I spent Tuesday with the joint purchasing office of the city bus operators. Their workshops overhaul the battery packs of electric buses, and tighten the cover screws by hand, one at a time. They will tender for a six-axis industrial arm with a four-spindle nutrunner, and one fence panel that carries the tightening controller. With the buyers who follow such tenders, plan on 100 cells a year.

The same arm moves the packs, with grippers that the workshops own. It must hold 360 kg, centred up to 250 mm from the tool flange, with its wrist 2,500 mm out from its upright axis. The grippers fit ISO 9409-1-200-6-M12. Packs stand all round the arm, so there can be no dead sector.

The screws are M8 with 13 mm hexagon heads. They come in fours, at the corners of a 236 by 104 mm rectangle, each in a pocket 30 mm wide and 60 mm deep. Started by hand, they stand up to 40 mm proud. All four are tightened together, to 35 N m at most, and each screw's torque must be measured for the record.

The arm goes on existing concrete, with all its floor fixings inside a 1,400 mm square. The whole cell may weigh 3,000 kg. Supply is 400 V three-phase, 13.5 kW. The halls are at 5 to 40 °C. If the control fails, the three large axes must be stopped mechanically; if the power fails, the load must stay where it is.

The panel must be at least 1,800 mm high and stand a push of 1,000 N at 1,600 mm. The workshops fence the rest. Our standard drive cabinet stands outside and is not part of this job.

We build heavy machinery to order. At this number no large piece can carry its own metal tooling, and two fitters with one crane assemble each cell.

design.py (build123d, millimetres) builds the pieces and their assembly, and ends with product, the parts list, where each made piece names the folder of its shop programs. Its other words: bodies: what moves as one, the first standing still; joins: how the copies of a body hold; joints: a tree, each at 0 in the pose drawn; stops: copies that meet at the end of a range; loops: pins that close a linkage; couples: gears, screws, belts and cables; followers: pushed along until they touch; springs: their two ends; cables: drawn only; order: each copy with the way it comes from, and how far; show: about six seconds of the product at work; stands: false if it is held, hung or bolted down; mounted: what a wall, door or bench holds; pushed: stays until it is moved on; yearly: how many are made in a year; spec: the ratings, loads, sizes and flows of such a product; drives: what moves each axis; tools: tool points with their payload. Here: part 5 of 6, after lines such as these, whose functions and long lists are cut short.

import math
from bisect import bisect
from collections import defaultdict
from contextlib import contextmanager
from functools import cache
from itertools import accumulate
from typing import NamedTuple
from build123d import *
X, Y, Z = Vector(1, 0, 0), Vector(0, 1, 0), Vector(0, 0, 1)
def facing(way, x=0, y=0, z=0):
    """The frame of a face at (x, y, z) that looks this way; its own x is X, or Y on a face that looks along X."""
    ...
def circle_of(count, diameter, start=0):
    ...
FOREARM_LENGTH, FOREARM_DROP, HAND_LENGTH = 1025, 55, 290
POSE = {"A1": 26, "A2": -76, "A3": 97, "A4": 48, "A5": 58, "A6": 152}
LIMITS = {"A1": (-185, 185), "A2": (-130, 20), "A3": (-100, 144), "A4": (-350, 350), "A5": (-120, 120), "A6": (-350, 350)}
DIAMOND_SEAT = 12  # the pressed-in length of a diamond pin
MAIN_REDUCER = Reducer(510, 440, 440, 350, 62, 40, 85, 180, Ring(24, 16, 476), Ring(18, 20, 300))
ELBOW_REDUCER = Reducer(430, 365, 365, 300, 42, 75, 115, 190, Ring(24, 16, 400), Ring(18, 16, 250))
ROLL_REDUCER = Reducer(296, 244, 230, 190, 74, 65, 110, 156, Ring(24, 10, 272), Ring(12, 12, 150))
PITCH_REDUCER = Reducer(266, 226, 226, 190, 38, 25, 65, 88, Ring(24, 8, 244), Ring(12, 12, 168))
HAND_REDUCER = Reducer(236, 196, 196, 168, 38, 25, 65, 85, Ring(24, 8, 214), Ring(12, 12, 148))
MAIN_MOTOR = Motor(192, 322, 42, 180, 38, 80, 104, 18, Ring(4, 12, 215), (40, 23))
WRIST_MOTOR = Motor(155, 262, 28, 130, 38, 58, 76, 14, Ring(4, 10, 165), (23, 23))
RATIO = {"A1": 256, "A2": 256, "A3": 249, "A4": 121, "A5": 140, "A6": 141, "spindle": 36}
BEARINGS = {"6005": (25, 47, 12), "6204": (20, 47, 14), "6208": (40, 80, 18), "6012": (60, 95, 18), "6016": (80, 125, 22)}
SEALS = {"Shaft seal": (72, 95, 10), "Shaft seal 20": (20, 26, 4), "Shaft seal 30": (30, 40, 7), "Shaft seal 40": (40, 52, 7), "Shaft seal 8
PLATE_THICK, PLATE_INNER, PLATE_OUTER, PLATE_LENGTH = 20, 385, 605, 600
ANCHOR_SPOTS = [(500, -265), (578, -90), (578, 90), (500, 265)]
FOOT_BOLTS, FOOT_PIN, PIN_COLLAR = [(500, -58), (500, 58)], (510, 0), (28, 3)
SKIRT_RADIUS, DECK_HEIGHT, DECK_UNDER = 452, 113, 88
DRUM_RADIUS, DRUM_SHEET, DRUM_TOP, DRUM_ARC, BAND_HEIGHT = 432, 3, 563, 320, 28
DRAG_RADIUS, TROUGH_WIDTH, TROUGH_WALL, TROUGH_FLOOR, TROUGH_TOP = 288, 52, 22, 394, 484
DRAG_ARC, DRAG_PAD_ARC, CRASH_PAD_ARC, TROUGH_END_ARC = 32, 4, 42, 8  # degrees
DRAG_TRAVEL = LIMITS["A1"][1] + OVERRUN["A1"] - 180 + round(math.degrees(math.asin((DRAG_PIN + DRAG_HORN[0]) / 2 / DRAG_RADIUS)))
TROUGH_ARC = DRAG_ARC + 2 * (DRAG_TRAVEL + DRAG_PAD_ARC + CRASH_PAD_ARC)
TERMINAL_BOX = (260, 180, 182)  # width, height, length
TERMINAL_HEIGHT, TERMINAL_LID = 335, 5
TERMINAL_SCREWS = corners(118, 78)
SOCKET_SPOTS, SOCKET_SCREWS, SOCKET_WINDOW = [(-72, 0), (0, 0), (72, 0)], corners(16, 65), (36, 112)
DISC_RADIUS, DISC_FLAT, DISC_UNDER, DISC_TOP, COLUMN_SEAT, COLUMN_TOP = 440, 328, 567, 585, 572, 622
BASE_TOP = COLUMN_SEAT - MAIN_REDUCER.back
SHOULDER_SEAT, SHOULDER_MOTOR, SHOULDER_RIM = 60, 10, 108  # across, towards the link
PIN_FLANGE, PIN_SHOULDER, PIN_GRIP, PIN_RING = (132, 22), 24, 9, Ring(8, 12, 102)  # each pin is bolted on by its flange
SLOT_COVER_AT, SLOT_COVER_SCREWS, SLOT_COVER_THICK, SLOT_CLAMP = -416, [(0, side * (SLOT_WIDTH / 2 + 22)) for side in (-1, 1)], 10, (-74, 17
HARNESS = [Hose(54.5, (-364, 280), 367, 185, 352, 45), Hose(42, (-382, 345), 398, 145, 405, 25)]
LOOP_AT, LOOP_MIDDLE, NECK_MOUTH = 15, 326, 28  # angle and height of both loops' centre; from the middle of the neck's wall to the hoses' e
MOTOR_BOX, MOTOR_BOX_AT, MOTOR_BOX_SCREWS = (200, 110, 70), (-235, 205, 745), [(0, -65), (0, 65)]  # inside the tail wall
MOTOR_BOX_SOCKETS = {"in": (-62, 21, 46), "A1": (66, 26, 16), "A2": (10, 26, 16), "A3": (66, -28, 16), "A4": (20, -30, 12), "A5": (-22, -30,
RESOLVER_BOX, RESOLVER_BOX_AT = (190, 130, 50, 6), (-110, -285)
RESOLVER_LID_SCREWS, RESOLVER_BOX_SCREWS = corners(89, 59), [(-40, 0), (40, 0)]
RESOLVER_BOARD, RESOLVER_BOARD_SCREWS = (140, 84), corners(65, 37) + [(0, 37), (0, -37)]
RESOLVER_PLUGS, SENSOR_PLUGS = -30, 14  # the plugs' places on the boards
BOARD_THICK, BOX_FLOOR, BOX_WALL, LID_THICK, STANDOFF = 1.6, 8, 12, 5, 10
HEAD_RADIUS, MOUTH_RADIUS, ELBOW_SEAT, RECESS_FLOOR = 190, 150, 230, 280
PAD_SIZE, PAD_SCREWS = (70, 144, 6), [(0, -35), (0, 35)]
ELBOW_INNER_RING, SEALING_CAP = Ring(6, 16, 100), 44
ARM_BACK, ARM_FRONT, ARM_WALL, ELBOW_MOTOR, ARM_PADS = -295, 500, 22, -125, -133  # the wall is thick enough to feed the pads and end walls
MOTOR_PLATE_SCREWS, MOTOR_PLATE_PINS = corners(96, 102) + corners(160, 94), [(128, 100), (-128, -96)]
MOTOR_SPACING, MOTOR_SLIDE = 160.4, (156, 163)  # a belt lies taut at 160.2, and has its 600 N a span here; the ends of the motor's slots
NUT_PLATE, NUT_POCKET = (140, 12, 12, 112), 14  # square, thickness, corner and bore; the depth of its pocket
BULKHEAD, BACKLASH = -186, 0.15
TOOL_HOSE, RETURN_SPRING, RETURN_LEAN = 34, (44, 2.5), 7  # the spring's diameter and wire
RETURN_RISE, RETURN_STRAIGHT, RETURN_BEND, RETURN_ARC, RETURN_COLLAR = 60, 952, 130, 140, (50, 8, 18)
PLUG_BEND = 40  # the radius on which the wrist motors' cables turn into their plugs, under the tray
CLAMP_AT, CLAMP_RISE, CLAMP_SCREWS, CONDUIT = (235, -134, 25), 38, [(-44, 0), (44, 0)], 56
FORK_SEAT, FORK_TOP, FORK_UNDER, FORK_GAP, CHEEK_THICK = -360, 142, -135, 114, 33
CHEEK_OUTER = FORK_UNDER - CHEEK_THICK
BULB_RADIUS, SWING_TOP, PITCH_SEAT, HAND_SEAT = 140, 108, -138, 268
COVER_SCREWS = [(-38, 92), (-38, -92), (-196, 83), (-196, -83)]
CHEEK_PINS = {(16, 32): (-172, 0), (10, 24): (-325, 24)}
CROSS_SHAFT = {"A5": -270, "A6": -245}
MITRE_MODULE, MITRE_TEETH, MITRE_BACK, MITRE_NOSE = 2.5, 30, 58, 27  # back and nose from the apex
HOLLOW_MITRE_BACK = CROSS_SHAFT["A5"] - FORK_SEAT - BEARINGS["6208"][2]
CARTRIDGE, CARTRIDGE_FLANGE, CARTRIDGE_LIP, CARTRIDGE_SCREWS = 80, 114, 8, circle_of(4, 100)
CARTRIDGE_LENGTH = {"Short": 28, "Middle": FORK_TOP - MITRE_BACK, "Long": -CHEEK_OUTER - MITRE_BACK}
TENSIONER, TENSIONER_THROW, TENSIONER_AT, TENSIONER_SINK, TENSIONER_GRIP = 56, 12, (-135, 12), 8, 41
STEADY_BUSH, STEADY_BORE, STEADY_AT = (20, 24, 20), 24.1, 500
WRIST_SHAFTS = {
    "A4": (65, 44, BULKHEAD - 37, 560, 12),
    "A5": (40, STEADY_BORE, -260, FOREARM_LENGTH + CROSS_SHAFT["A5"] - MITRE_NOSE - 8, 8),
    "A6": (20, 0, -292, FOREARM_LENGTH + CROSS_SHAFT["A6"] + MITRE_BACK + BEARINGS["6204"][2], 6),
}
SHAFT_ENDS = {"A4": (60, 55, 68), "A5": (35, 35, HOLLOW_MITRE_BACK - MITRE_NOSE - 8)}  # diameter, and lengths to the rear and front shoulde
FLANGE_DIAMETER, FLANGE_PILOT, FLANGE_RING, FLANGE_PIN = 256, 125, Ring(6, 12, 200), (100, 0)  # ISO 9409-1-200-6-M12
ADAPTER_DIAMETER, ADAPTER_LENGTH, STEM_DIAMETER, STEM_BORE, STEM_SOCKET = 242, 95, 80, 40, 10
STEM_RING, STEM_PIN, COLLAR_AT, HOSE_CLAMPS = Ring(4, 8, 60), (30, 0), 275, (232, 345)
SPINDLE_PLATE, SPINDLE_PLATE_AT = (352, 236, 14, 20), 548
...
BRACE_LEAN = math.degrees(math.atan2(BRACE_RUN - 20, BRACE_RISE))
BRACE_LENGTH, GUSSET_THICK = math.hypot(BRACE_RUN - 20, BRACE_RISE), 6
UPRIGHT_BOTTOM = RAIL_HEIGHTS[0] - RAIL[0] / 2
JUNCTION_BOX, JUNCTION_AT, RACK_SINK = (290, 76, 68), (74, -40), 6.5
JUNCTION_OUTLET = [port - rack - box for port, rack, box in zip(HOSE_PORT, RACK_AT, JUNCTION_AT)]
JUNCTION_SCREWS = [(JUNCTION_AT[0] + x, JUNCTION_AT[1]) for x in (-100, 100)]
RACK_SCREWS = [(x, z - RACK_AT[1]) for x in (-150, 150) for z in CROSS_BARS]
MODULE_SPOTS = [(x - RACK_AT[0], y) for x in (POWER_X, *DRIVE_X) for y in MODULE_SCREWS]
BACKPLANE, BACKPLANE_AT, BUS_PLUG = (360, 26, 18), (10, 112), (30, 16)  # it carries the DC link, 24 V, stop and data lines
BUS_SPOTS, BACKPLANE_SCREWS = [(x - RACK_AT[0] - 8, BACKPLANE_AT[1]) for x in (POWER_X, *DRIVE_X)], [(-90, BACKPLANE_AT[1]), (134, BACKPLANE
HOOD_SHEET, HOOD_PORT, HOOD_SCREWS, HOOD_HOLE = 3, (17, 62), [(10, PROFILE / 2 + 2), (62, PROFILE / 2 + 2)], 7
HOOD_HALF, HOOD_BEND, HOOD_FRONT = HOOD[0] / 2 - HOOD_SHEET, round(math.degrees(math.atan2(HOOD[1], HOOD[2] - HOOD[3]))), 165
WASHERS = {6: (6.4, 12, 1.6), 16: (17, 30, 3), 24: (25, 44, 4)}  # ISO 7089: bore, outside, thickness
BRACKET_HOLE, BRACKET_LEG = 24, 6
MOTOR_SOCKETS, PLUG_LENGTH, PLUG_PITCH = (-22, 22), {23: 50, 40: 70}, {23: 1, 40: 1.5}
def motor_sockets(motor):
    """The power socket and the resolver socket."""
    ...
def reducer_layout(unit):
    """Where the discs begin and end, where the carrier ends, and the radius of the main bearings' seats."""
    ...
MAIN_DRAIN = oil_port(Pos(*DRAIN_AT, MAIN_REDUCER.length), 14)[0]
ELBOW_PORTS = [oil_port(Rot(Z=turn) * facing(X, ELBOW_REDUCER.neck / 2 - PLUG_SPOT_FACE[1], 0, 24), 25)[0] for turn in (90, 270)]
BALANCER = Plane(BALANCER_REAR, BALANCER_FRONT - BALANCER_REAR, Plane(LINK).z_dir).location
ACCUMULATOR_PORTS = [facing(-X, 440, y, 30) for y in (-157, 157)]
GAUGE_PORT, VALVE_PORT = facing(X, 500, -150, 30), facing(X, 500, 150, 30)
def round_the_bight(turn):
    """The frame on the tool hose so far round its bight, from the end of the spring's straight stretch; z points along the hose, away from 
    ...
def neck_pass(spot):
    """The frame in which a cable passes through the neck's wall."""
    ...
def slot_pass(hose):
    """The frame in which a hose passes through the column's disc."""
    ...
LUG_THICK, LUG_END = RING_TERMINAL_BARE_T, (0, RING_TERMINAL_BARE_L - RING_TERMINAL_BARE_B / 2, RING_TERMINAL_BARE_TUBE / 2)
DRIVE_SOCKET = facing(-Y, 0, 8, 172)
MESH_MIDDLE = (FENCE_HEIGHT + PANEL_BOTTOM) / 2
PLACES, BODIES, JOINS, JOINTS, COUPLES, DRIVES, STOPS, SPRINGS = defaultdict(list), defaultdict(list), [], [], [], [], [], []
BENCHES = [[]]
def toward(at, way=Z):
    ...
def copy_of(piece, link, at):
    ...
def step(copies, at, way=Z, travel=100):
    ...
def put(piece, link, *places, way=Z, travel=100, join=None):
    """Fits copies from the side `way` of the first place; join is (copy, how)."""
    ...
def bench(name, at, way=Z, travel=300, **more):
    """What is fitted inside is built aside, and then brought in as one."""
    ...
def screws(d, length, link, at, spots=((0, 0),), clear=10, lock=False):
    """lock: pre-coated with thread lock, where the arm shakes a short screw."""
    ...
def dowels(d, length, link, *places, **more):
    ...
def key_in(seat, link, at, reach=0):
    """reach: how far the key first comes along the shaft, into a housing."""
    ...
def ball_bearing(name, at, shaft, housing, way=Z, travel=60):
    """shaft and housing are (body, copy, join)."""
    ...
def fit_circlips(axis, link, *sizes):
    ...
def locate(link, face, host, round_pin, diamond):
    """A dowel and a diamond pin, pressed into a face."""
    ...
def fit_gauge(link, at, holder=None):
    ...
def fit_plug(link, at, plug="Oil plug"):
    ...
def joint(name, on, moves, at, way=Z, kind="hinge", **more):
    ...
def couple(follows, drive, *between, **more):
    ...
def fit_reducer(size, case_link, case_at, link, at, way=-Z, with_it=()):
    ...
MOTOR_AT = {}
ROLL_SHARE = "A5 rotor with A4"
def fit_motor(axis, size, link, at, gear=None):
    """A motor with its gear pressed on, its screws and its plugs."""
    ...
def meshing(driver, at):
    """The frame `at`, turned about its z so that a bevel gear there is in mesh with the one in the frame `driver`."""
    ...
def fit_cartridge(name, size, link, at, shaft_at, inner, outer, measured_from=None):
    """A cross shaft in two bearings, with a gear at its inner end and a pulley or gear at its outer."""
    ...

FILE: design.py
def build_base():
    floor = [BASE * Rot(Z=turn) * Pos(PLATE_MIDDLE, 0, -PLATE_THICK) for turn in range(0, 360, 90)]
    for k, at in enumerate(floor, 1):
        with bench(f"floor plate {k}", at):
            plate = put("Floor plate", "base", at)
            put("Foot bush", "base", *[at * Pos(x - PLATE_MIDDLE, y) for x, y in FOOT_BOLTS], way=-Z, join=(plate, "weld"))
        # The anchors hold in the concrete; only the resin that fills the gap round each rod joins them to the plate
        put("Floor anchor", "base", *[at * PLATE_FACE * Pos(x, y) for x, y in ANCHOR_SPOTS], join=(plate, "glue"))
    pin = Pos(FOOT_PIN[0] - PLATE_MIDDLE, 0)
    dowels(20, 40, "base", floor[1] * pin, join=("Floor plate-2", "press"))
    put("Flattened pin", "base", floor[3] * pin, join=("Floor plate-4", "press"))
    put("Base frame", "base", BASE)
    trough, reach = BASE * Pos(0, 0, TROUGH_FLOOR), DRAG_TRAVEL + DRAG_ARC / 2
    put("Crash pad", "base", *[trough * Rot(Z=side * (TROUGH_ARC - CRASH_PAD_ARC) / 2) for side in (-1, 1)], join=("Base frame-1", "glue"))
    put("Drag pad", "base", *[trough * Rot(Z=side * (reach + DRAG_PAD_ARC / 2)) for side in (-1, 1)], join=("Base frame-1", "press"))
    block = put("Drag block", "drag stop", trough)
    joint("drag stop", "base", "drag stop", trough, range=[-DRAG_TRAVEL, DRAG_TRAVEL], lifts_off=True)  # it only rests in its trough
    STOPS.extend({"joint": "drag stop", "at": side * DRAG_TRAVEL, "between": [block, f"Drag pad-{k}"]} for k, side in enumerate((-1, 1), 1))
    put("Washer M24", "base", *[BASE * at for at in BASE_BOLTS.places()], travel=60)
    put("Foot bolt", "base", *[BASE * at for at in BASE_BOLTS.places(WASHERS[24][2])], travel=60)
    seat = facing(-Z, z=COLUMN_SEAT)
    case = BASE * seat * Rot(Z=90)  # its drain lies by the neck, and is reached with the connector plate off
    with bench("A1 reducer", BASE):
        fit_reducer("Main", "base", case, "column", COLUMN * seat)
        fit_plug("base", case * MAIN_DRAIN.at)
    screws(16, 70, "base", BASE * Pos(0, 0, COLUMN_SEAT - MAIN_REDUCER.front), MAIN_REDUCER.case.spots)
    put("Neck grommet", "base", BASE, way=Y, travel=40, join=("Base frame-1", "press"))
    put("Ring terminal bare lug", "base", BASE * EARTH_THREAD.at * Rot(Z=90))
    screws(8, 12, "base", BASE * EARTH_THREAD.at * Pos(0, 0, LUG_THICK))
    with bench("drum", BASE, Z, 480):
        drum = put("Cable drum", "base", BASE * Pos(0, 0, DECK_HEIGHT))
        put("Drum band", "base", BASE * Pos(0, 0, DRUM_TOP - BAND_HEIGHT), join=(drum, "weld"))  # spot welds
    for screw in DRUM_SCREWS:
        screws(6, 16, "base", BASE * screw.at * Pos(0, 0, DRUM_SHEET), lock=True)
    put("Drum hatch", "base", BASE * Pos(0, 0, DECK_HEIGHT) * HATCH_PLACE, way=X)
    for screw in HATCH_THREADS:
        screws(4, 6, "base", BASE * Pos(0, 0, DECK_HEIGHT) * screw.at * Pos(0, 0, DRUM_SHEET), lock=True)
    lid = BASE * TERMINAL_FACE * Pos(0, 0, TERMINAL_BOX[2])
    put("Terminal box", "base", BASE * TERMINAL_FACE)
    put("Connector plate", "base", lid)
    screws(8, 200, "base", lid * Pos(0, 0, TERMINAL_LID), TERMINAL_SCREWS)
    for x, y in SOCKET_SPOTS:
        at = lid * Pos(x, y, TERMINAL_LID)
        put("Base socket", "base", at)
        screws(4, 10, "base", at * Pos(0, 0, 5), SOCKET_SCREWS)
        put("Base plug", "base", at)


def build_column():
    with bench("column", COLUMN):
        put("Rotating column", "column", COLUMN)
        put("Drag pin", "column", COLUMN * DRAG_FACE)
        screws(12, 35, "column", COLUMN * DRAG_FACE * Pos(0, 0, PIN_GRIP), PIN_RING.spots, lock=True)
    screws(20, 80, "column", COLUMN * Pos(0, 0, COLUMN_TOP), MAIN_REDUCER.carrier.spots)
    for at in SHOULDER_BUFFERS:
        put("Stop buffer", "column", COLUMN * at, travel=25)
    for at in FILLERS:
        fit_plug("column", COLUMN * at)
    fit_gauge("column", COLUMN * SHOULDER * SHOULDER_GAUGE)
    fit_gauge("base", BASE * BASE_GAUGE, "Long")
    put("Motor junction box", "column", COLUMN * MOTOR_BOX_THREADS.at)
    screws(6, 20, "column", COLUMN * MOTOR_BOX_THREADS.at * Pos(0, 0, 8), MOTOR_BOX_SCREWS, lock=True)
    put("Slot grommet", "column", COLUMN, way=-X, travel=130, join=("Rotating column-1", "press"))
    put("Slot cover", "column", COLUMN * SLOT_PAD)
    screws(8, 25, "column", COLUMN * SLOT_PAD * SLOT_COVER_HOLES.at, SLOT_COVER_SCREWS, lock=True)
    clamp = COLUMN * SLOT_PAD * SLOT_CLAMP_THREADS.at
    put("Conduit clamp", "column", clamp)
    screws(8, 20, "column", clamp * Pos(0, 0, 10), CLAMP_SCREWS, lock=True)
    box = COLUMN * BOX_PAD * Rot(Z=180)
    put("Resolver box", "column", box)
    screws(6, 20, "column", box * Pos(0, 0, BOX_FLOOR), RESOLVER_BOX_SCREWS, lock=True)
    put("Board standoff", "column", *[box * Pos(x, y, BOX_FLOOR) for x, y in RESOLVER_BOARD_SCREWS])
    put("Resolver board", "column", box * Pos(0, 0, BOX_FLOOR + STANDOFF))
    screws(3, 6, "column", box * Pos(0, 0, BOX_FLOOR + STANDOFF + BOARD_THICK), RESOLVER_BOARD_SCREWS, lock=True)
    put("Cable gland", "column", *[box * at for at in GLAND_THREADS.places()], travel=15)
    put("Resolver box lid", "column", box * Pos(0, 0, RESOLVER_BOX[2]))
    screws(4, 12, "column", box * Pos(0, 0, RESOLVER_BOX[2] + LID_THICK), RESOLVER_LID_SCREWS, lock=True)

def build_link():
    shoulder, seat = COLUMN * SHOULDER, Pos(0, 0, SHOULDER_SEAT)
    with bench("link", LINK, Z, 400):
        link = put("Link arm", "link", LINK)
        case, _ = fit_reducer("Main", "link", LINK * seat, "column", COLUMN * SHOULDER_CARRIER * seat)
        screws(16, 70, "link", LINK * facing(-Z, z=SHOULDER_SEAT + MAIN_REDUCER.front), MAIN_REDUCER.case.spots)
        fit_plug("link", LINK * seat * MAIN_DRAIN.at, "Drain plug")
        fit_plug("link", LINK * HUB_PLUG)
        put("Balancer pin", "link", LINK * CRANK_FACE)
        screws(12, 35, "link", LINK * CRANK_FACE * Pos(0, 0, PIN_GRIP), PIN_RING.spots, lock=True)
        for at in ELBOW_BUFFERS:
            put("Elbow buffer", "link", LINK * at, travel=30)
        for pad in PAD_FACES:
            put("Link pad", "link", LINK * pad)
            put("Washer M16", "link", *[LINK * pad * Pos(x, y, PAD_SIZE[2]) for x, y in PAD_SCREWS])
            screws(16, 30, "link", LINK * pad * Pos(0, 0, PAD_SIZE[2] + WASHERS[16][2]), PAD_SCREWS, lock=True)
    screws(20, 80, "column", shoulder * facing(-Z, z=SHOULDER_MOTOR), MAIN_REDUCER.carrier.spots)
    gear = fit_motor("A2", "Main", "column", shoulder * Pos(0, 0, SHOULDER_MOTOR) * Rot(Z=-90), "Main input gear")
    couple("A2 rotor", "A2", gear, case, ratio=-RATIO["A2"], unit=True)
    gear = fit_motor("A1", "Main", "column", COLUMN * facing(-Z, z=COLUMN_TOP) * Rot(Z=180), "Main input gear")
    couple("A1 rotor", "A1", gear, "Main reducer carrier-1", ratio=RATIO["A1"], unit=True)


def build_balancer():
    put("Balancer pin", "column", COLUMN * TAIL_FACE)
    screws(12, 35, "column", COLUMN * TAIL_FACE * Pos(0, 0, PIN_GRIP), PIN_RING.spots, lock=True)
    with bench("counterbalance", BALANCER):
        step([copy_of("Balancer cylinder", "balancer", BALANCER), copy_of("Balancer rod", "balancer rod", BALANCER)], BALANCER)
        put("Accumulator", "balancer", *[BALANCER * port for port in ACCUMULATOR_PORTS], travel=30)
        put("Pressure gauge", "balancer", BALANCER * GAUGE_PORT)
        put("Filling valve", "balancer", BALANCER * VALVE_PORT)
    for link, at in (("column", COLUMN * TAIL_FACE), ("link", LINK * CRANK_FACE)):
        put("Retaining plate", link, at * Pos(0, 0, PIN_END))
        screws(16, 30, link, at * Pos(0, 0, PIN_END + PAD_SIZE[2]), lock=True)
    joint("balancer swing", "column", "balancer", BALANCER)
    joint("balancer stroke", "balancer", "balancer rod", BALANCER * Pos(500, 0), X, "slide", range=[-15, 310])


SHAFT_AT = {axis: ARM * facing(X, back, FOREARM_DROP) for axis, (_, _, back, *_) in WRIST_SHAFTS.items()}


def build_wrist():
    apex = {a: SHAFT_AT[a] * Pos(0, 0, FOREARM_LENGTH + CROSS_SHAFT[a] - WRIST_SHAFTS[a][2]) for a in CROSS_SHAFT}
    apex["A5"] *= FLIP
    fork = put("Wrist fork", "wrist", WRIST)
    put("Hole plug", "wrist", *[WRIST * at for at in FORK_TOOLING.places()], join=(fork, "press"))
    fit_plug("wrist", WRIST * FORK_FILLER)  # the mitre gears share the roll reducer's oil; A4 turns this up to fill and down to drain
    drivers = {}
    for axis, link, piece, gear, bearing, back in (
        ("A6", "A6 rotor", "Inner shaft", "Bevel gear", "6204", MITRE_BACK),
        ("A5", "A5 shaft", "Middle shaft", "Hollow bevel gear", "6208", HOLLOW_MITRE_BACK),
    ):
        with bench(piece.lower(), WRIST, -X, 1200):
            shaft = put(piece, link, SHAFT_AT[axis])
            if axis == "A5":  # it keeps the inner shaft from whirling; retaining compound
                put("Steady bush", link, SHAFT_AT[axis] * Pos(0, 0, STEADY_AT), way=-Z, travel=STEADY_AT + 20, join=(shaft, "glue"))
                put("Shaft seal 20", link, SHAFT_AT[axis] * Pos(0, 0, SHAFT_SEATS[axis][1]), join=(shaft, "press"))
                fit_circlips(axis, link, 40)
            else:
                dowels(*GEAR_PIN, link, SHAFT_AT[axis] * facing(X, -GEAR_PIN[1] / 2, 0, GEAR_PIN_AT), join=(shaft, "press"))
            seats = (apex[axis] * Pos(0, 0, back), (link, shaft, "press"), ("wrist", fork, "press"))
            if axis == "A5":
                ball_bearing(bearing, *seats, -Z, 80)
            key_in(shaft_keyseats(axis)[1], link, SHAFT_AT[axis])
            drivers[axis] = put(gear, link, apex[axis], way=-Z if axis == "A5" else Z, join=(shaft, "press"))
            if axis == "A6":
                ball_bearing(bearing, *seats)
    centre, hand, seat = WRIST * Pos(0, 0, MITRE_BACK), SWING * facing(X, MITRE_BACK), Pos(0, 0, PITCH_SEAT)
    with bench("swing housing", WRIST, -Z):
        swing = put("Swing housing", "swing", SWING)
        put("Oil plug", "swing", *[SWING * at for at in SWING_PORTS.places()])  # set in thread sealant, they close the tooling holes for good
        fit_plug("swing", SWING * SWING_FILLER.at)
        put("Shaft seal 80", "swing", SWING * TRUNNION_SEAL.at * facing(-Z, z=-1), way=-Z, join=(swing, "press"))
        trunnion = ("wrist", "Middle cartridge-2", "glue")  # retaining compound
        ball_bearing("6016", SWING * Pos(0, 0, SWING_TOP - BEARINGS["6016"][2]), trunnion, ("swing", swing, "press"))
        hand_bevel, hand_input = fit_cartridge("A6 input shaft", "Middle", "swing", hand, meshing(centre, hand), "Bevel gear", "Hand input gear")
        pitch_case, _ = fit_reducer("Pitch", "swing", SWING * seat, "wrist", WRIST * seat)
        screws(8, 55, "swing", SWING * facing(-Z, z=PITCH_SEAT + PITCH_REDUCER.front), PITCH_REDUCER.case.spots)
        _, hand_carrier = fit_reducer("Hand", "swing", SWING * facing(-X, HAND_SEAT), "hand", TOOL * facing(-Z, z=FLANGE_SEAT))
        screws(8, 55, "swing", SWING * facing(X, HAND_SEAT - HAND_REDUCER.front), HAND_REDUCER.case.spots)
        flange = put("Tool flange", "hand", TOOL)
        put("Sealing cap", "hand", TOOL * Pos(0, 0, -8), join=(flange, "press"))
        screws(12, 30, "hand", TOOL * Pos(0, 0, -FLANGE_SINK), HAND_REDUCER.carrier.spots, lock=True)
    for at in WRIST_BUFFERS:
        put("Wrist buffer", "wrist", WRIST * at, travel=20)
    cheek = WRIST * facing(-Z, z=FORK_UNDER)
    (size, spot), diamond = CHEEK_PINS.items()
    locate("wrist", cheek, fork, (size, spot, size[1] / 2), diamond)
    put("Fork cheek", "wrist", cheek)
    screws(12, 40, "wrist", cheek * Pos(0, 0, CHEEK_THICK - CHEEK_SINK), CHEEK_BOLTS, lock=True)
    # The centre shaft runs in the fork; its hinge is counted from the swing housing, so that A5 turns it too
    centre_bevel, centre_pulley = fit_cartridge("A6 centre shaft", "Middle", "wrist", centre, centre, "Bevel gear", "Belt pulley", "swing")
    at = WRIST * facing(-Z, z=CHEEK_OUTER + CARTRIDGE_LENGTH["Short"])
    pitch_input, pitch_pulley = fit_cartridge("A5 input shaft", "Short", "wrist", at, at, "Pitch input gear", "Recessed pulley")
    couple("A5 input shaft", "A5", pitch_input, pitch_case, ratio=RATIO["A5"], unit=True)
    couple("A6 input shaft", "A6", hand_input, hand_carrier, ratio=RATIO["A6"], unit=True)
    couple("A6 centre shaft", "A6 input shaft", centre_bevel, hand_bevel, ratio=-1)
    for axis, size, side, belt, driven, front_pulley, shaft in (
        ("A6", "Middle", WRIST, "Hand belt", "A6 centre shaft", centre_pulley, "A6 rotor"),
        ("A5", "Long", WRIST * FLIP, "Pitch belt", "A5 input shaft", pitch_pulley, "A5 shaft"),
    ):
        at, face = side * Pos(CROSS_SHAFT[axis], 0, MITRE_BACK), side * Pos(0, 0, MITRE_BACK + CARTRIDGE_LENGTH[size])
        bevel, pulley = fit_cartridge(f"{axis} cross shaft", size, "wrist", at, meshing(apex[axis], at), "Bevel gear", "Belt pulley")
        belt, tensioner = put(belt, "wrist", face * Pos(0, 0, CARTRIDGE_LIP), travel=40), face * Pos(*TENSIONER_AT, -TENSIONER_SINK)
        put("Belt tensioner", "wrist", tensioner)
        screws(10, 55, "wrist", tensioner * Pos(0, 0, TENSIONER_GRIP), lock=True)
        put("Wrist cover", "wrist", face)
        screws(6, 25, "wrist", face * Pos(0, 0, COVER_SEAT), COVER_SCREWS, lock=True)
        couple(f"{axis} cross shaft", driven, pulley, front_pulley, belt=belt)
        joint(shaft, "wrist", shaft, WRIST * Pos(CROSS_SHAFT[axis], 0), X)  # its rear end runs in the forearm
        couple(shaft, f"{axis} cross shaft", drivers[axis], bevel, ratio=1 if axis == "A5" else -1)
    seat = facing(-X, FORK_SEAT)
    gear = copy_of("Roll input gear", "A4 shaft", SHAFT_AT["A4"] * Pos(0, 0, shaft_length("A4")))
    with bench("roll reducer", WRIST, -X, 1000):
        _, carrier = fit_reducer("Roll", "forearm", ROLL * seat, "wrist", WRIST * seat, Z, [gear])
        put("Shaft seal 40", "A4 shaft", SHAFT_AT["A4"] * Pos(0, 0, shaft_length("A4") + 8), travel=120, join=(gear, "press"))
        put("Wrist ring", "forearm", ARM * RING_AT, way=-Z)
        hanging = screws(10, 120, "forearm", ROLL * facing(X, FORK_SEAT - ROLL_REDUCER.front), ROLL_REDUCER.case.spots)
    screws(12, 160, "wrist", WRIST * seat * Pos(0, 0, reducer_layout(ROLL_REDUCER)[2]), ROLL_REDUCER.carrier.spots)
    with bench("seal plate", ARM, -X, 900):
        plate = put("Seal plate", "forearm", ARM * ARM_NOSE * Pos(0, 0, -6), join=("Wrist ring-1", "glue"))  # retaining compound, which seals it
        put("Shaft seal", "forearm", ARM * ARM_NOSE * Pos(0, 0, -4), join=(plate, "press"))
    for port in RING_PORTS:
        fit_plug("forearm", ARM * RING_AT * port.at)
    fit_gauge("wrist", WRIST * PITCH_GAUGE)
    fit_gauge("swing", SWING * HAND_GAUGE, "Short")
    couple("A4 shaft", "A4", gear, carrier, ratio=RATIO["A4"], unit=True)
    return hanging


def build_wrist_drive():
    """From behind, through the forearm's open end. The outer shaft is turned until its key finds the input gear's keyway."""
    joint("A4 shaft", "forearm", "A4 shaft", SHAFT_AT["A4"])
    with bench("outer shaft", ARM, -X, 900):  # pressed home by the bearing's outer ring
        shaft = put("Outer shaft", "A4 shaft", SHAFT_AT["A4"])
        put("Needle bearing HK4012", "A4 shaft", SHAFT_AT["A4"], way=-Z, join=(shaft, "press"))
        ball_bearing("6012", ARM * facing(X, BULKHEAD, FOREARM_DROP), ("A4 shaft", shaft, "press"), ("forearm", "Forearm-1", "press"), -Z)
        for keyway in shaft_keyseats("A4"):
            key_in(keyway, "A4 shaft", SHAFT_AT["A4"])
    put("Bearing washer", "forearm", *[ARM * at for at in BEARING_CLAMPS.places()], travel=150)
    screws(6, 16, "forearm", ARM * BEARING_CLAMPS.at * Pos(0, 0, 1.6), BEARING_CLAMPS.spots, clear=130, lock=True)
    pulleys, belts = {}, {}
    for axis, name, turn in (("A4", "Roll", 0), ("A5", "Pitch", 180)):
        if axis == "A5":
            key_in(shaft_keyseats(axis)[0], "A5 shaft", SHAFT_AT[axis], 120)
        pulleys[axis] = put(f"{name} shaft pulley", f"{axis} shaft", SHAFT_AT[axis], way=-Z, travel=130)
        fit_circlips(axis, f"{axis} shaft", SHAFT_ENDS[axis][0])
        belts[axis] = copy_of("Motor belt", "forearm", SHAFT_AT[axis] * Rot(Z=turn))
        BENCHES[-1].append({"put": [belts[axis]], "in_place": "wound"})
    key_in(shaft_keyseats("A6")[0], "A6 rotor", SHAFT_AT["A6"], 120)
    rear = ARM * ARM_REAR
    with bench("motor plate", rear, Z, 100):
        put("Motor plate", "forearm", rear)
        put("Nut plate", "forearm", *[rear * Rot(Z=turn) * Pos(MOTOR_SPACING, 0, NUT_POCKET - NUT_PLATE[1]) for turn in (0, 180)], way=-Z)
        for hole in JACK_HOLES:
            screws(6, 25, "forearm", rear * hole.at, lock=True)
    screws(10, 45, "forearm", rear * MOTOR_PLATE_FACE, MOTOR_PLATE_SCREWS)
    for axis, pulley in (("A6", None), ("A4", "Roll motor pulley"), ("A5", "Pitch motor pulley")):
        pulley = fit_motor(axis, "Wrist", "forearm", rear * MOTOR_PLATE_FACE * Pos(*MOTOR_SPOTS[axis]) * FLIP, pulley)
        if pulley:
            couple(f"{axis} rotor", f"{axis} shaft", pulley, pulleys[axis], belt=belts[axis])
    couple(ROLL_SHARE, "A4", pulley, pulleys["A5"], belt=belts["A5"])
    put("Sealing cap", "forearm", *[ARM * at for at in BELT_PORTS.places()], join=("Forearm-1", "press"))


def build_forearm():
    elbow, seat = LINK * ELBOW, facing(-Z, z=ELBOW_SEAT)
    with bench("forearm", ARM, -Z):
        hanging = build_wrist()  # the wrist's screws hang in its flange, pushed back, until the arm is on
        with bench("arm housing", ARM, -X, 900, aside=dict.fromkeys(hanging, toward(ARM, X) * 20)):
            arm = put("Forearm", "forearm", ARM)
            fit_gauge("forearm", ARM * ELBOW_GAUGE)
            put("Hole plug", "forearm", *[ARM * at for at in ARM_TOOLING[0].places()], join=(arm, "press"))
            dowels(10, 24, "forearm", *[ARM * ARM_REAR * Pos(x, y, -12) for x, y in MOTOR_PLATE_PINS], join=(arm, "press"))
        fit_gauge("forearm", ROLL * RING_HOLDER, "Long")
        build_wrist_drive()
        with bench("elbow reducer", ARM):
            case, _ = fit_reducer("Elbow", "forearm", ARM * seat, "link", elbow * seat)
            put("Shaft seal 40", "forearm", ARM * seat * facing(-Z, z=ELBOW_REDUCER.length + SEALS["Shaft seal 40"][2]), way=-Z, join=(case, "press"))
            for port in ELBOW_PORTS:
                fit_plug("forearm", ARM * seat * port.at)
        screws(16, 70, "forearm", ARM * Pos(0, 0, ELBOW_SEAT - ELBOW_REDUCER.front), ELBOW_REDUCER.case.spots)
        gear = fit_motor("A3", "Main", "forearm", ARM * Pos(0, 0, ELBOW_MOTOR) * Rot(Z=180), "Elbow input gear")
        couple("A3 rotor", "A3", gear, case, ratio=-RATIO["A3"], unit=True)
        for guide, link, at in (("Spring guide", "forearm", ARM * GUIDE_THREADS.at), ("Cable guide", "wrist", WRIST * FORK_GUIDE_THREADS.at)):
            put(guide, link, at)
            screws(6, 20, link, at * Pos(0, 0, 8), GUIDE_SCREWS, lock=True)
        spring = ARM * RETURN_AT
        collars = [copy_of("Hose collar", "forearm", spring * at) for at in (facing(X), round_the_bight(RETURN_ARC))]  # the rear one grips the hose
        BENCHES[-1].append({"put": [copy_of("Hose spring", "forearm", spring), *collars], "path": [toward(spring, -X) * 15, toward(spring) * 100, toward(spring, -X) * 1000]})
        JOINS.append([collars[0], "Spring guide-1", "press"])
        put("Tray standoff", "forearm", *[ARM * at for at in TRAY_THREADS.places()])
        put("Hose tray", "forearm", ARM * TRAY_AT, way=-X, travel=750)
        put("Tray screw", "forearm", *[ARM * TRAY_AT * at for at in TRAY_HOLES[0].places()])
        put("Conduit clamp", "forearm", ARM * CLAMP_FACE)
        screws(8, 25, "forearm", ARM * CLAMP_FACE * Pos(0, 0, 10), CLAMP_SCREWS, lock=True)
    screws(16, 80, "link", elbow * Pos(0, 0, RECESS_FLOOR), ELBOW_REDUCER.carrier.spots)
    screws(16, 80, "link", elbow * Pos(0, 0, RECESS_FLOOR + 10), ELBOW_INNER_RING.spots)
    put("Sealing cap", "link", elbow * Pos(0, 0, RECESS_FLOOR + 10), join=("Link arm-1", "press"))
    put("Clamp standoff", "link", *[LINK * RECESS_CLAMP * Pos(x, y) for x, y in CLAMP_SCREWS])
    put("Conduit clamp", "link", LINK * RECESS_CLAMP * Pos(0, 0, 60))  # the conduit slides in this one as the elbow turns
    screws(8, 25, "link", LINK * RECESS_CLAMP * Pos(0, 0, 70), CLAMP_SCREWS, lock=True)


SPINDLE_AT = [TOOL * Pos(x, y, SPINDLE_PLATE_AT) * Rot(Z=0 if y > 0 else 180) for x, y in SPINDLE_SPOTS]


def build_spindle(name, at):
    rotor, slide = f"{name} rotor", f"{name} slide"
    with bench(f"{name} nose", at, Z, 120):
        nose = put("Spindle nose", "hand", at)
        put("Needle bearing HK2020", "hand", at * Pos(0, 0, HOUSING_FOOT), way=-Z, join=(nose, "press"))
        put("Thrust washer", "hand", at * Pos(0, 0, THRUST_SEAT))
        with bench(f"{name} sleeve", at, Z, 220):
            sleeve = put("Drive sleeve", name, at)
            bush = put("Guide bush", name, at * Pos(0, 0, BUSH_SEAT), join=(sleeve, "press"))
            put("Snap ring 17", name, at * Pos(0, 0, SLEEVE_GROOVE[1]), travel=20)  # it backs the bush, which stops the sprung shaft
            shaft = put("Sliding shaft", slide, at, way=-Z, travel=260)
        put("Thrust washer", "hand", at * Pos(0, 0, NOSE_SEAT - THRUST_WASHER))
        put("Needle bearing HK2020", "hand", at * Pos(0, 0, NOSE_SEAT), join=(nose, "press"))
        put("Snap ring 26", "hand", at * Pos(0, 0, NOSE_GROOVE[1]))
        socket = put("Socket", slide, at * Pos(0, 0, SOCKET_AT))
        dowels(3, 20, slide, at * facing(X, -10, 0, SOCKET_PIN_AT), join=(socket, "press"))
    screws(6, 20, "hand", at * Pos(0, 0, NOSE_FLANGE[2]), NOSE_SCREWS, lock=True)
    spring = put("Spindle spring", name, at * Pos(0, 0, SLEEVE_FLOOR), way=-Z, travel=135)
    put("Torque transducer", "hand", at, way=-Z)
    with bench(f"{name} drive", at, -Z, 60):
        gearbox = [copy_of("Spindle sun gear", rotor, at), copy_of("Spindle gearbox carrier", name, at), copy_of("Spindle gearbox case", "hand", at)]
        motor = [copy_of("Spindle motor stator", "hand", at), copy_of("Spindle motor rotor", rotor, at)]
        step(gearbox, at)
        step(motor, at, -Z)
        JOINS.append([gearbox[0], motor[1], "press"])
    with bench(f"{name} housing", at, -Z, 360):  # slid straight over the stack; the transducer's lead lies in its waist
        housing = put("Spindle housing", "hand", at)
        ring = put("Spindle end ring", "hand", at * Pos(0, 0, HOUSING_TOP), way=-Z, join=(housing, "press"))
        put("Grommet 14", "hand", at * facing(-Z, z=HOUSING_TOP), join=(ring, "press"))
        put("Spindle O ring", "hand", at * Pos(0, 0, SPINDLE_STACK[0] + STACK_GAP / 2), travel=360)
    for seat in HOUSING_SCREW_SEATS:
        screws(4, 8, "hand", at * seat, lock=True)
    put("Lead grommet", "hand", at * HOUSING_HOLES[-1].at, travel=20, join=(housing, "press"))
    with bench(f"{name} cover", at, Y, 60):
        put("Spindle cover", "hand", at)
        board = at * Plane((0, SENSOR_BOARD_SEAT, SENSOR_BOARD_AT), Z, -Y).location
        put("Transducer board", "hand", board, travel=50)
        put("Board screw", "hand", *[board * Pos(x, y, BOARD_THICK) for x, y in SENSOR_BOARD_SCREWS], travel=50)
    screws(3, 20, "hand", at * facing(Y, 0, SHELL_SEAT), [(0, -z) for z in SHELL_SCREWS])
    floor = at * Pos(0, 0, HOUSING_TOP - CAP_FLOOR)
    with bench(f"{name} connector", at, -Z, 170):
        put("Cap floor", "hand", floor)
        put("Spindle plug", "hand", at * Pos(0, PLUG_SIDE, HOUSING_TOP))
        put("Plug lock nut", "hand", floor * facing(-Z, y=PLUG_SIDE))
    screws(4, 16, "hand", floor * FLIP, CAP_FLOOR_SCREWS)
    put("Spindle cap", "hand", floor, way=-Z)
    screws(3, 20, "hand", floor * facing(-Z, z=-CAP_SEAT), CAP_SCREWS)
    joint(name, "hand", name, at)
    joint(rotor, "hand", rotor, at * Pos(0, 0, SPINDLE_STACK[1]))
    joint(slide, name, slide, at * Pos(0, 0, NOSE_SEAT), -Z, "slide", range=[0, SLIDE_TRAVEL])
    couple(rotor, name, *gearbox[:2], ratio=RATIO["spindle"], unit=True)
    STOPS.extend({"joint": slide, "at": end, "between": pair} for end, pair in ((0, [shaft, bush]), (SLIDE_TRAVEL, [socket, sleeve])))
    SPRINGS.append({"copy": spring, "from": [name, (at * Pos(0, 0, SLEEVE_FLOOR)).position], "to": [slide, (at * Pos(0, 0, SLIDE_BACK)).position]})
    DRIVES.append({"joint": name, "by": motor, "rated": 18, "peak": 45, "speed": 4000, "brake": False})


def build_head():
    dowels(12, 24, "hand", TOOL * Pos(*FLANGE_PIN, -12), join=("Tool flange-1", "press"))
    with bench("stem", TOOL):
        stem = put("Stem", "hand", TOOL * Pos(0, 0, STEM_AT))
        put("Stem collar", "hand", TOOL * Pos(0, 0, COLLAR_AT), travel=240, join=(stem, "press"))
        dowels(6, 40, "hand", TOOL * facing(-Z, *STEM_PIN, STEM_AT + 12), join=(stem, "press"))
        dowels(6, 24, "hand", TOOL * Pos(*STEM_PIN, STEM_AT + STEM_LENGTH - 12), join=(stem, "press"))
        put("Stem flange", "hand", TOOL, way=-Z)
        put("Tool adapter", "hand", TOOL, way=-Z)
        screws(8, 50, "hand", TOOL * facing(-Z, z=ADAPTER_WEB), STEM_RING.spots)
        foot = put("Stem foot", "hand", TOOL * Pos(0, 0, STEM_FOOT_AT))
        locate("hand", TOOL * Pos(0, 0, STEM_FOOT_AT + STEM_FOOT[2]), foot, ((8, 20), PLATE_PINS[0], DIAMOND_SEAT), ((8, 20), PLATE_PINS[1]))
        screws(8, 25, "hand", TOOL * Pos(0, 0, STEM_FOOT_AT + STEM_FOOT[2] - 10), STEM_RING.spots, lock=True)
    screws(12, 55, "hand", TOOL * Pos(0, 0, ADAPTER_SEAT), FLANGE_RING.spots)
    for clamp in STEM_CLAMP_THREADS:
        put("Hose clamp", "hand", TOOL * Pos(0, 0, STEM_AT) * clamp.at)
        screws(6, 20, "hand", TOOL * Pos(0, 0, STEM_AT) * clamp.at * Pos(0, 0, 8), GUIDE_SCREWS, lock=True)
    with bench("spindle plate", TOOL, Z, 450):
        put("Spindle plate", "hand", TOOL * Pos(0, 0, SPINDLE_PLATE_AT - SPINDLE_PLATE[2]))
        for k, at in enumerate(SPINDLE_AT, 1):
            build_spindle(f"spindle {k}", at)
    screws(12, 35, "hand", TOOL * Pos(0, 0, SPINDLE_PLATE_AT), STEM_FOOT_SCREWS, lock=True)


def lying(x, y, z):
    """The place of a bar that runs along the fence from x."""
    return FENCE * Pos(x, y, z) * Rot(Y=90)


FENCE_EARTH = FENCE * facing(Y, -UPRIGHT_X, POST[1] + 2 * RAIL[1], RAIL_HEIGHTS[1]) * Rot(Z=180)

def build_fence():
    for side in (-1, 1):
        foot = FENCE * Pos(side * POST_X, 0, SHOE[2])
        with bench(f"{'left' if side < 0 else 'right'} post", FENCE):  # MIG welded
            shoe = put("Post shoe", "base", foot * Pos(*SHOE_AT, -SHOE[2]))
            post = put("Fence post", "base", foot * Pos(0, POST[1] / 2), join=(shoe, "weld"))
            heel = put("Post heel", "base", foot * facing(Y, 0, POST[1], POST[0] / 2) * Rot(Z=90), join=(shoe, "weld"))
            gusset = put("Post gusset", "base", foot * facing(X, -GUSSET_THICK / 2, POST[1], POST[0]), join=(post, "weld"))
            JOINS.append([gusset, heel, "weld"])
            brace = foot * Pos(0, POST[1] + BRACE_RUN, POST[0]) * Rot(X=BRACE_LEAN) * Pos(0, BRACE[1] / 2)
            put("Post brace", "base", brace, way=Y, join=(gusset, "weld"))
            put("Rivet nut", "base", *[foot * Pos(0, POST[1] / 2) * seat.at for seat in POST_NUTS], travel=20, join=(post, "crimp"))
            put("Post plug", "base", foot * Pos(0, POST[1] / 2, FENCE_HEIGHT - SHOE[2] - END_CAP), join=(post, "press"))
    back = POST[1] + RAIL[1]
    put("Fence rail", "base", *[lying(-FENCE_WIDTH / 2, back - RAIL[1] / 2, z) for z in RAIL_HEIGHTS], way=Y)
    screws(8, 55, "base", FENCE * facing(Y, y=back), [(x, -z) for x in (-POST_X, POST_X) for z in RAIL_HEIGHTS])
    with bench("panel", FENCE, -Y):  # MIG welded; the strips are stitched, and the mesh is spot welded
        (width, height), strip = PANEL_OPENING, STRIP_SETBACK + STRIP[1] / 2
        put("Panel stile", "base", *[FENCE * Pos(x, STILE[1] / 2, PANEL_BOTTOM) for x in (-STILE_X, STILE_X)])
        for k, side in enumerate((-1, 1), 1):
            bar = put("Panel bar", "base", lying(-width / 2, STILE[1] / 2, MESH_MIDDLE + side * (height + STILE[0]) / 2), way=Y)
            JOINS.extend([bar, f"Panel stile-{n}", "weld"] for n in (1, 2))
            put("Short mesh strip", "base", lying(STRIP[0] - width / 2, strip, MESH_MIDDLE + side * (height - STRIP[0]) / 2), way=Y, join=(bar, "weld"))
            at = FENCE * Pos(side * (width - STRIP[0]) / 2, strip, PANEL_BOTTOM + STILE[0])
            put("Long mesh strip", "base", at, way=Y, join=(f"Panel stile-{k}", "weld"))
        mesh = put("Wire mesh", "base", FENCE * Pos(0, STRIP_SETBACK + STRIP[1], MESH_MIDDLE), way=Y)
        port = FENCE * facing(Y, HOSE_PORT[0], STRIP_SETBACK + STRIP[1] + 2 * MESH_WIRE, HOSE_PORT[1])
        plate = put("Hose plate", "base", port, join=(mesh, "weld"))
        put("Hose grommet", "base", port, join=(plate, "press"))
        for k, x in enumerate((-STILE_X, STILE_X), 1):
            JOINS.extend([mesh, f"{size} mesh strip-{k}", "weld"] for size in ("Short", "Long"))
            nuts = [FENCE * Pos(x, STILE[1] / 2, PANEL_BOTTOM) * seat.at for seat in STILE_NUTS]
            put("Rivet nut", "base", *nuts, travel=20, join=(f"Panel stile-{k}", "crimp"))
            put("Stile plug", "base", FENCE * Pos(x, STILE[1] / 2, FENCE_HEIGHT - END_CAP), join=(f"Panel stile-{k}", "press"))
    screws(8, 55, "base", FENCE * facing(Y, y=back), [(x, -z) for x in (-STILE_X, STILE_X) for z in RAIL_HEIGHTS])
    put("Fence upright", "base", *[FENCE * Pos(x, back + RAIL[1] / 2, UPRIGHT_BOTTOM) for x in (-UPRIGHT_X, UPRIGHT_X)], way=Y)
    crossings = [(x, -z) for x in (-UPRIGHT_X, UPRIGHT_X) for z in RAIL_HEIGHTS if z not in RAIL_HEIGHTS[2:4]]
    screws(8, 55, "base", FENCE * facing(Y, y=back + RAIL[1]), [spot for spot in crossings if spot != (-UPRIGHT_X, -RAIL_HEIGHTS[1])])
    put("Ring terminal bare lug", "base", FENCE_EARTH * Rot(Z=90))  # the screws' seats are bare, so that they bond rails, posts and panel
    screws(8, 55, "base", FENCE_EARTH * Pos(0, 0, LUG_THICK))


RACK_FACE = FENCE * facing(-Y, RACK_AT[0], -2 * PROFILE - RACK[2], RACK_AT[1])
DRIVE_AT = [RACK_FACE * Pos(x - RACK_AT[0], 0) for x in DRIVE_X]
HOOD_AT = FENCE * Pos(POWER_X + 6, -PROFILE - 2, FRAME_BOTTOM + PROFILE / 2)


def slot_nut(face, along):
    """Slides a nut along its slot to under a point on a profile's face."""
    put("Slot nut", "base", Plane((face * Pos(0, 0, -9)).position, along, toward(face)).location, way=X, travel=FRAME_WIDTH)


def build_controller():
    half, sides = PROFILE / 2, (-1, 1)
    hangers = [FENCE * facing(Y, x, 0, z) for z in RAIL_HEIGHTS[2:4] for x in (-UPRIGHT_X, UPRIGHT_X)]
    crossings = [FENCE * facing(-Y, x, -PROFILE, z) for z in CROSS_BARS for x in (-UPRIGHT_X, UPRIGHT_X)]
    brackets = [(s, Z, FRAME_BOTTOM + half) for s in sides] + [(s, -Z, FRAME_TOP - half) for s in sides]
    brackets = [FENCE * Plane((s * (UPRIGHT_X - half), -half, z), -s * X, (-s * X).cross(up)).location for s, up, z in brackets]
    on_bars = [at * facing(Y, BRACKET_HOLE) for at in brackets]
    on_uprights = [at * facing(X, 0, BRACKET_HOLE) for at in brackets]
    with bench("controller", FENCE, -Y):
        put("Frame upright", "base", *[FENCE * Pos(s * UPRIGHT_X, -half, FRAME_BOTTOM + half) for s in sides])
        for face in sorted(hangers[:2] + crossings + on_uprights, key=lambda at: at.position.Z):
            slot_nut(face, Z)
        put("Frame bar", "base", *[lying(-FRAME_WIDTH / 2, -half, FRAME_BOTTOM), lying(FRAME_WIDTH / 2, -half, FRAME_TOP) * Rot(Y=180)], way=Y)
        for face in sorted(hangers[2:] + on_bars + [HOOD_AT * Pos(x, y) for x, y in HOOD_SCREWS], key=lambda at: at.position.X):
            slot_nut(face, X)
        put("Corner bracket", "base", *brackets)
        for face in on_bars + on_uprights:
            screws(6, 16, "base", face * Pos(0, 0, BRACKET_LEG), clear=60)
        with bench("hood", HOOD_AT, -Y, 100):  # TIG welded
            hood = put("Cable hood", "base", HOOD_AT)
            for x, way in ((HOOD_HALF, Z), (-HOOD[0] / 2, -Z)):
                put("Hood cheek", "base", HOOD_AT * facing(X, x), way=way, travel=20, join=(hood, "weld"))
        screws(6, 12, "base", HOOD_AT * Pos(0, 0, HOOD_SHEET), HOOD_SCREWS)
        put("Frame cross bar", "base", *[lying(-FRAME_WIDTH / 2, -3 * half, z) for z in CROSS_BARS], way=-Y)
        for x, y in RACK_SCREWS:
            slot_nut(RACK_FACE * Pos(x, y, -RACK[2]), X)
        put("Washer M6", "base", *[at * Pos(0, 0, PROFILE) for at in crossings])
        for at in crossings:
            screws(6, 50, "base", at * Pos(0, 0, PROFILE + 1.6))
        with bench("rack", RACK_FACE):
            put("Rack plate", "base", RACK_FACE * Pos(0, 0, -RACK[2]))
            put("Rack backplane", "base", RACK_FACE * Pos(0, 0, -RACK[2]), way=-Z)
            screws(4, 25, "base", RACK_FACE * facing(-Z, z=-RACK[2] - BACKPLANE[2]), [(x, -y) for x, y in BACKPLANE_SCREWS])
        put("Junction box", "base", RACK_FACE * Pos(*JUNCTION_AT, -RACK[2]), way=-Z)
        screws(6, 12, "base", RACK_FACE * Pos(0, 0, -RACK_SINK), RACK_SCREWS + JUNCTION_SCREWS)
        for name, at in [("Power module", RACK_FACE * Pos(POWER_X - RACK_AT[0], 0)), *[("Drive module", at) for at in DRIVE_AT]]:
            parts = [copy_of(name, "base", at), copy_of(f"{name} board", "base", at)]
            if name == "Drive module":
                parts += [copy_of(f"{name} handle", "base", at), copy_of(f"{name} display", "base", at)]
            parts += [copy_of(f"{name} lamp", "base", at * Pos(49 * (name == "Power module"), 58))]
            step(parts, at, Z, 250)
        screws(6, 20, "base", RACK_FACE * facing(-Z, z=-RACK[2]), [(x, -y) for x, y in MODULE_SPOTS])
        for at in DRIVE_AT:
            step([copy_of(name, "base", at * DRIVE_SOCKET) for name in ("Drive plug", "Drive plug nut")], at * DRIVE_SOCKET, Z, 25)
        put("Frame spacer", "base", *hangers)
    depth = POST[1] + 2 * RAIL[1]
    put("Washer M6", "base", *[at * Pos(0, 0, depth) for at in hangers])
    for at in hangers:
        screws(6, 130, "base", at * Pos(0, 0, depth + 1.6))


LINKS = ["base", "column", "link", "forearm", "wrist", "swing", "hand"]
for axis, on, moves, at, way in zip(POSE, LINKS, LINKS[1:], (COLUMN * Pos(0, 0, BASE_TOP), LINK, ARM, WRIST, SWING, TOOL), (Z, Z, Z, X, Z, Z)):
    joint(axis, on, moves, at, way, range=[limit - POSE[axis] for limit in LIMITS[axis]])
for build in (build_base, build_column, build_link, build_forearm, build_balancer, build_head, build_fence, build_controller):
    build()
for axis, link in (("A1", "column"), ("A2", "column"), ("A3", "forearm"), ("A4", "forearm"), ("A5", ROLL_SHARE)):
    if link == ROLL_SHARE:
        joint(link, "forearm", link, MOTOR_AT[axis])
    joint(f"{axis} rotor", link, f"{axis} rotor", MOTOR_AT[axis])
for drive in DRIVES:
    if drive["joint"] in ("A5", "A6"):
        drive["with"] = "A4"  # the A6 motor turns with A5 as well


# Cables

EARTH = "#8fae2b plastic"


def cable(d, *legs, finish="black rubber"):
    """A cable along legs (body, frame, points)."""
    way = [(link, (at * Pos(*point)).position) for link, at, points in legs for point in points]
    spots = [spot for _, spot in way]
    chords = [(b - a).normalized() / (b - a).length for a, b in zip(spots, spots[1:])]
    headings = [(a + b).normalized() for a, b in zip([chords[0], *chords], [*chords, chords[-1]])]
    return {"d": d, "finish": finish, "through": [[link, spot, heading] for (link, spot), heading in zip(way, headings)]}


def backwards(leg):
    return *leg[:2], leg[2][::-1]


def to_motor(axis, socket):
    """The last leg into a motor's power plug (0) or resolver plug (1)."""
    motor, link = MAIN_MOTOR if axis < "A4" else WRIST_MOTOR, "column" if axis < "A3" else "forearm"
    tip = PLUG_LENGTH[motor.plugs[socket]]
    bend = [(0, PLUG_BEND - across, tip + up) for across, up in circle_of(24, 2 * PLUG_BEND)[6::-1]]
    return link, MOTOR_AT[axis] * motor_sockets(motor)[socket], [(0, 0, tip + 25), (0, 0, tip)] if axis < "A4" else bend


def to_resolver_board(gland):
    x, board = GLAND_SPOTS[gland][0], BOX_FLOOR + STANDOFF + BOARD_THICK
    return "column", COLUMN * BOX_PAD * Rot(Z=180), [(x, -100, 33), (x, -85, 33), (x, -52, 33), (x, RESOLVER_PLUGS, board + 9)]


def hose_mouth(hose):
    """How far a hose reaches on from the middle of the column's disc, to end clear of its grommet."""
    lean = math.radians(HARNESS[hose].lean)
    return (13 + HARNESS[hose].diameter / 2 * math.sin(lean)) / math.cos(lean)


def round_the_drum(points):
    """Points given as (radius, angle, height)."""
    return [(*circle_of(1, 2 * radius, turn)[0], z) for radius, turn, z in points]


def into_slot(hose):
    """The end of the upper run, which turns with the column: it draws in over the trough, and one bend lifts it into the slot."""
    _, _, track, bend, slot, lean = HARNESS[hose]
    high, inner = LOOP_MIDDLE + bend, min(track, slot)
    bow = [(Pos(0, 0, high + bend) * Rot(X=(lean - 90) * k / 3) * Pos(0, 0, -bend)).position for k in range(4)]
    straight = (slot_pass(hose).position.Z - bow[-1].Z) / math.cos(math.radians(lean))
    back = straight * math.sin(math.radians(lean)) - bow[-1].Y
    way = [(track, 100, high), ((track + inner) / 2, 125, high), (inner, 145, high)]
    way += [(inner + share * (slot - inner), 180 - math.degrees((back + at.Y) / slot), at.Z) for at, share in zip(bow, (0, 0.2, 0.7))]
    return [("column", COLUMN, round_the_drum(way)), ("column", COLUMN * slot_pass(hose), [(0, 0, -straight), (0, 0, hose_mouth(hose))])]


def through_drum(hose):
    """From the neck's wall down to the deck, round a rolling loop in the drum, and up through the column's slot."""
    _, spot, track, bend, _, _ = HARNESS[hose]
    start, low, high = neck_pass(spot).position, LOOP_MIDDLE - bend, LOOP_MIDDLE + bend
    out, drop = math.hypot(start.X, start.Y) - track, start.Z - low
    way = [(track + share * out, turn, low + share * drop) for turn, share in ((145, 0.75), (135, 0.5), (125, 0.25), (115, 0.07))]
    way += [(track, turn, low) for turn in (105, 97, 60, LOOP_AT + 10)]
    way += [(track, LOOP_AT - math.degrees(ahead / track), LOOP_MIDDLE - down) for down, ahead in circle_of(16, 2 * bend)[:9]]
    way += [(track, turn, high) for turn in (LOOP_AT + 10, 55, 85)]
    return [("base", BASE * neck_pass(spot), [(0, 0, -NECK_MOUTH), (0, 0, NECK_MOUTH)]), ("base", BASE, round_the_drum(way)), *into_slot(hose)]


def to_hose(socket, hose, u=0, v=0):
    """From a socket on the base to the mouth of its hose."""
    x, spot = SOCKET_SPOTS[socket][0], HARNESS[hose].neck
    drop = TERMINAL_HEIGHT - spot[1] - 10 + v
    return [
        ("base", BASE * TERMINAL_FACE, [(x, 3 * v + u, TERMINAL_BOX[2] + TERMINAL_LID - 18), (0.6 * x - 20 + u, 0.7 * drop, 90), (0.2 * x - 25 + 20 * hose + u, drop, 0)]),
        ("base", BASE * neck_pass(spot), [(u, v, -50), (u, v, -NECK_MOUTH)]),
    ]


def from_hose(hose, u=0, v=0):
    return "column", COLUMN * slot_pass(hose), [(u, v, hose_mouth(hose)), (u, v, hose_mouth(hose) + 8)]


def from_motor_box(socket, u=0, v=0):
    x, y, _ = MOTOR_BOX_SOCKETS[socket]
    return "column", COLUMN * MOTOR_BOX_THREADS.at, [(x + u, y + v, MOTOR_BOX[2] + z) for z in (40, 55)]


def to_motor_hose(u, v):
    """From its own insert in the first base socket to its lane in the first hose."""
    x, row = SOCKET_SPOTS[0][0], 3 * v + u
    fan = [(x - 0.3 * u, row, TERMINAL_BOX[2] + TERMINAL_LID - 18), (x + 12 - u, 10 + 0.5 * (row + v), 90), (-10 - 0.9 * u, 28 + v, -0.5 * u)]
    return ("base", BASE * TERMINAL_FACE, fan), to_hose(0, 0, u, v)[1]


def to_motor_box(u, v):
    """From a lane of the first hose, in one bow into the junction box's inlet."""
    mouth, lean = slot_pass(0) * Pos(0, 0, hose_mouth(0)), HARNESS[0].lean
    radius = (MOTOR_BOX_AT[2] + MOTOR_BOX_SOCKETS["in"][1] - mouth.position.Z) / (1 + math.cos(math.radians(lean)))
    bow = [(Pos(aside, radius) * Rot(X=-turn) * Pos(u, v - radius)).position for turn, aside in ((0, 0), (45, 7), (90, 28), (90 + lean, 49))]
    return ("column", COLUMN * mouth, bow), backwards(from_motor_box("in", u, -v))


def from_base_plug(socket, side):
    x = SOCKET_SPOTS[socket][0]
    return "base", BASE * TERMINAL_FACE * Pos(x, 0, TERMINAL_BOX[2] + TERMINAL_LID + 58), [(0, 90, 0), (0, 105, 0), (45 * side, 250, 28)]


def from_conduit(lane):
    """Out of the conduit's end on the forearm, and down in front of the elbow motor."""
    u, v = circle_of(8, 36)[lane]
    points = [(215 + 1.5 * u, -150 - v, -140), (145 + 1.5 * u, -55, -280 - 2 * v), (135 + 1.5 * u, 90, -300 - 2 * v)]
    return [("forearm", ARM * CLAMP_FACE, [(u, -20, CLAMP_RISE + v), (u, -50, CLAMP_RISE + v)]), ("forearm", ARM, points)]


def behind_post(y, aside=0):
    """Down the back of the fence's left post."""
    x = aside - POST_X - 0.4 * y
    return [(x, y, 1100), (x, y, 600), (x, y, 200), (x - 10, y + 25, 70), (x - 40, y + 100, 25)]


def into_conduit(x, z):
    return "column", COLUMN * Pos(*CONDUIT_START), [(x, -30, z + 8), (x, 0, z)]


CONDUIT_START = (SLOT_COVER_AT + SLOT_CLAMP[0], SLOT_CLAMP[1] - 20, DISC_TOP + SLOT_COVER_THICK + CLAMP_RISE)
CONDUIT_WAY = [
    ("column", COLUMN * Pos(*CONDUIT_START), [(0, 0, 0), (0, 45, 0)]),
    ("column", COLUMN, [(-462, 305, 636), (-350, 405, 640), (-100, 440, 640), (140, 440, 660), (375, 428, 755), (495, 418, 890)]),
    ("link", LINK, [(-36, 10, 404), (120, 10, 398), (420, 0, 392), (900, 0, 378), (1130, 0, 371), (1221, 0, 371), (1255, 0, 372)]),
    ("link", LINK, [(1370, 25, 420), (1435, 150, 440), (1452, 262, 355), (1455, 300, 190)]),
    ("forearm", ARM * CLAMP_FACE, [(0, 35, CLAMP_RISE), (0, -20, CLAMP_RISE)]),
]

HOSE_SIDE, HOSE_END = -STEM_DIAMETER / 2 - 1 - GUIDE_RISE, HOSE_CLAMPS[1] + 20

# Rails and their loads:
# - 600 V DC link of the robot's cabinet (400 V three-phase, 25 A): six amplifiers, 64 A peak for A1 to A3 and 30 A for A4 to A6,
#   by the 34 mm motor cable (9 x 6, 9 x 1.5 mm2, earth and brake pairs), which lies still on the floor, to the first base socket;
#   from there through the drum to the motor junction box on the column by one shielded continuous-flex cable for each motor, made for
#   bends of 7.5 diameters: 16 mm (4 x 6 mm2 and a brake pair) for A1 to A3, 12 mm (4 x 1.5 mm2 and a brake pair) for A4 to A6;
#   from its six plugs one cable to each motor, 16 mm (6 mm2) or 12 mm (1.5 mm2), those of A3 to A6 through the conduit.
# - 24 V, 8 A from the cabinet's brake driver: the six brakes, on a pair in each power cable.
# - 24 V, 1 A by the data cable at the second socket: the resolver board, which reads the six resolvers and the motors' thermistors.
# - 400 V three-phase, 16 A at the power module, and by the backplane to the four drive modules, 300 V and 12 A peak each.
#   Each spindle has its own 11 mm cable all the way, by the third socket: three phases, earth, resolver, and 5 V and RS-485 for its board.
# - The cabinet's two-channel stop circuit (pendant and gate) drops the brakes and the amplifiers, and by the 8 mm stop cable to the
#   power module the four drives; the 7 mm fieldbus cable beside it starts a rundown and returns its result.
# - Earth: 16 mm2 from the cabinet to the base and from the power module to the fence; each motor's earth core bonds its link.
CABLES = [
    cable(CONDUIT, *CONDUIT_WAY),
    cable(34, from_base_plug(0, -1), ("base", BASE, [(-770, -225, 10), (-760, -340, -3), (-705, -450, -3)])),
    cable(22, from_base_plug(1, -1), ("base", BASE, [(-795, -140, 5), (-815, -300, -9), (-740, -470, -9)])),
    *[cable(hose.diameter, *through_drum(k)) for k, hose in enumerate(HARNESS)],
    cable(10, *to_hose(1, 1)),
    cable(10, from_hose(1), ("column", COLUMN, [(-385, -70, 660), (-290, -140, 675), (-200, -145, 660)]), to_resolver_board(3)),
    cable(10, backwards(into_conduit(0, 0)), ("column", COLUMN, [(-470, -40, 730), (-330, -140, 740), (-160, -130, 700)]), to_resolver_board(2)),
    cable(16, from_motor_box("A1"), ("column", COLUMN, [(-175, -120, 820), (-130, -260, 885), (-50, -270, 905)]), to_motor("A1", 0)),
    cable(16, from_motor_box("A2"), ("column", COLUMN, [(-215, -150, 775), (0, -330, 800), (230, -285, 990)]), to_motor("A2", 0)),
    cable(14, ("base", HOOD_AT, [(0, -120, HOOD[1] + 2), (0, -110, 100), *[(HOOD_PORT[0], y, HOOD_PORT[1]) for y in (-20, 20, 60, 100)]]),
          ("base", FENCE, [(-160, 135, 1345), (-260, 150, 1372), (-420, 150, 1372), (-570, 135, 1368), (-645, 110, 1280), *behind_post(110), (-720, 300, 16), (-765, 410, 7)])),
    cable(TOOL_HOSE, ("base", RACK_FACE * Pos(*JUNCTION_AT), [(*JUNCTION_OUTLET, -RACK[2] - JUNCTION_BOX[2] - 11), (*JUNCTION_OUTLET, -150)]),
          ("base", FENCE, [(25, 170, 1470), (-110, 185, 1378), (-340, 185, 1370), (-580, 180, 1366), (-668, 165, 1270), *behind_post(165)]),
          ("base", FENCE, [(-755, 420, 17), (-1075, 1213, 17), (-1560, 2423, 17), (-1875, 3217, 17)]),
          ("base", BASE, [(100, 645, -3), (-100, 630, -3), (-310, 624, -3), (-540, 530, -3), (-715, 370, -3), (-760, 225, 10)]),
          backwards(from_base_plug(2, 1))),
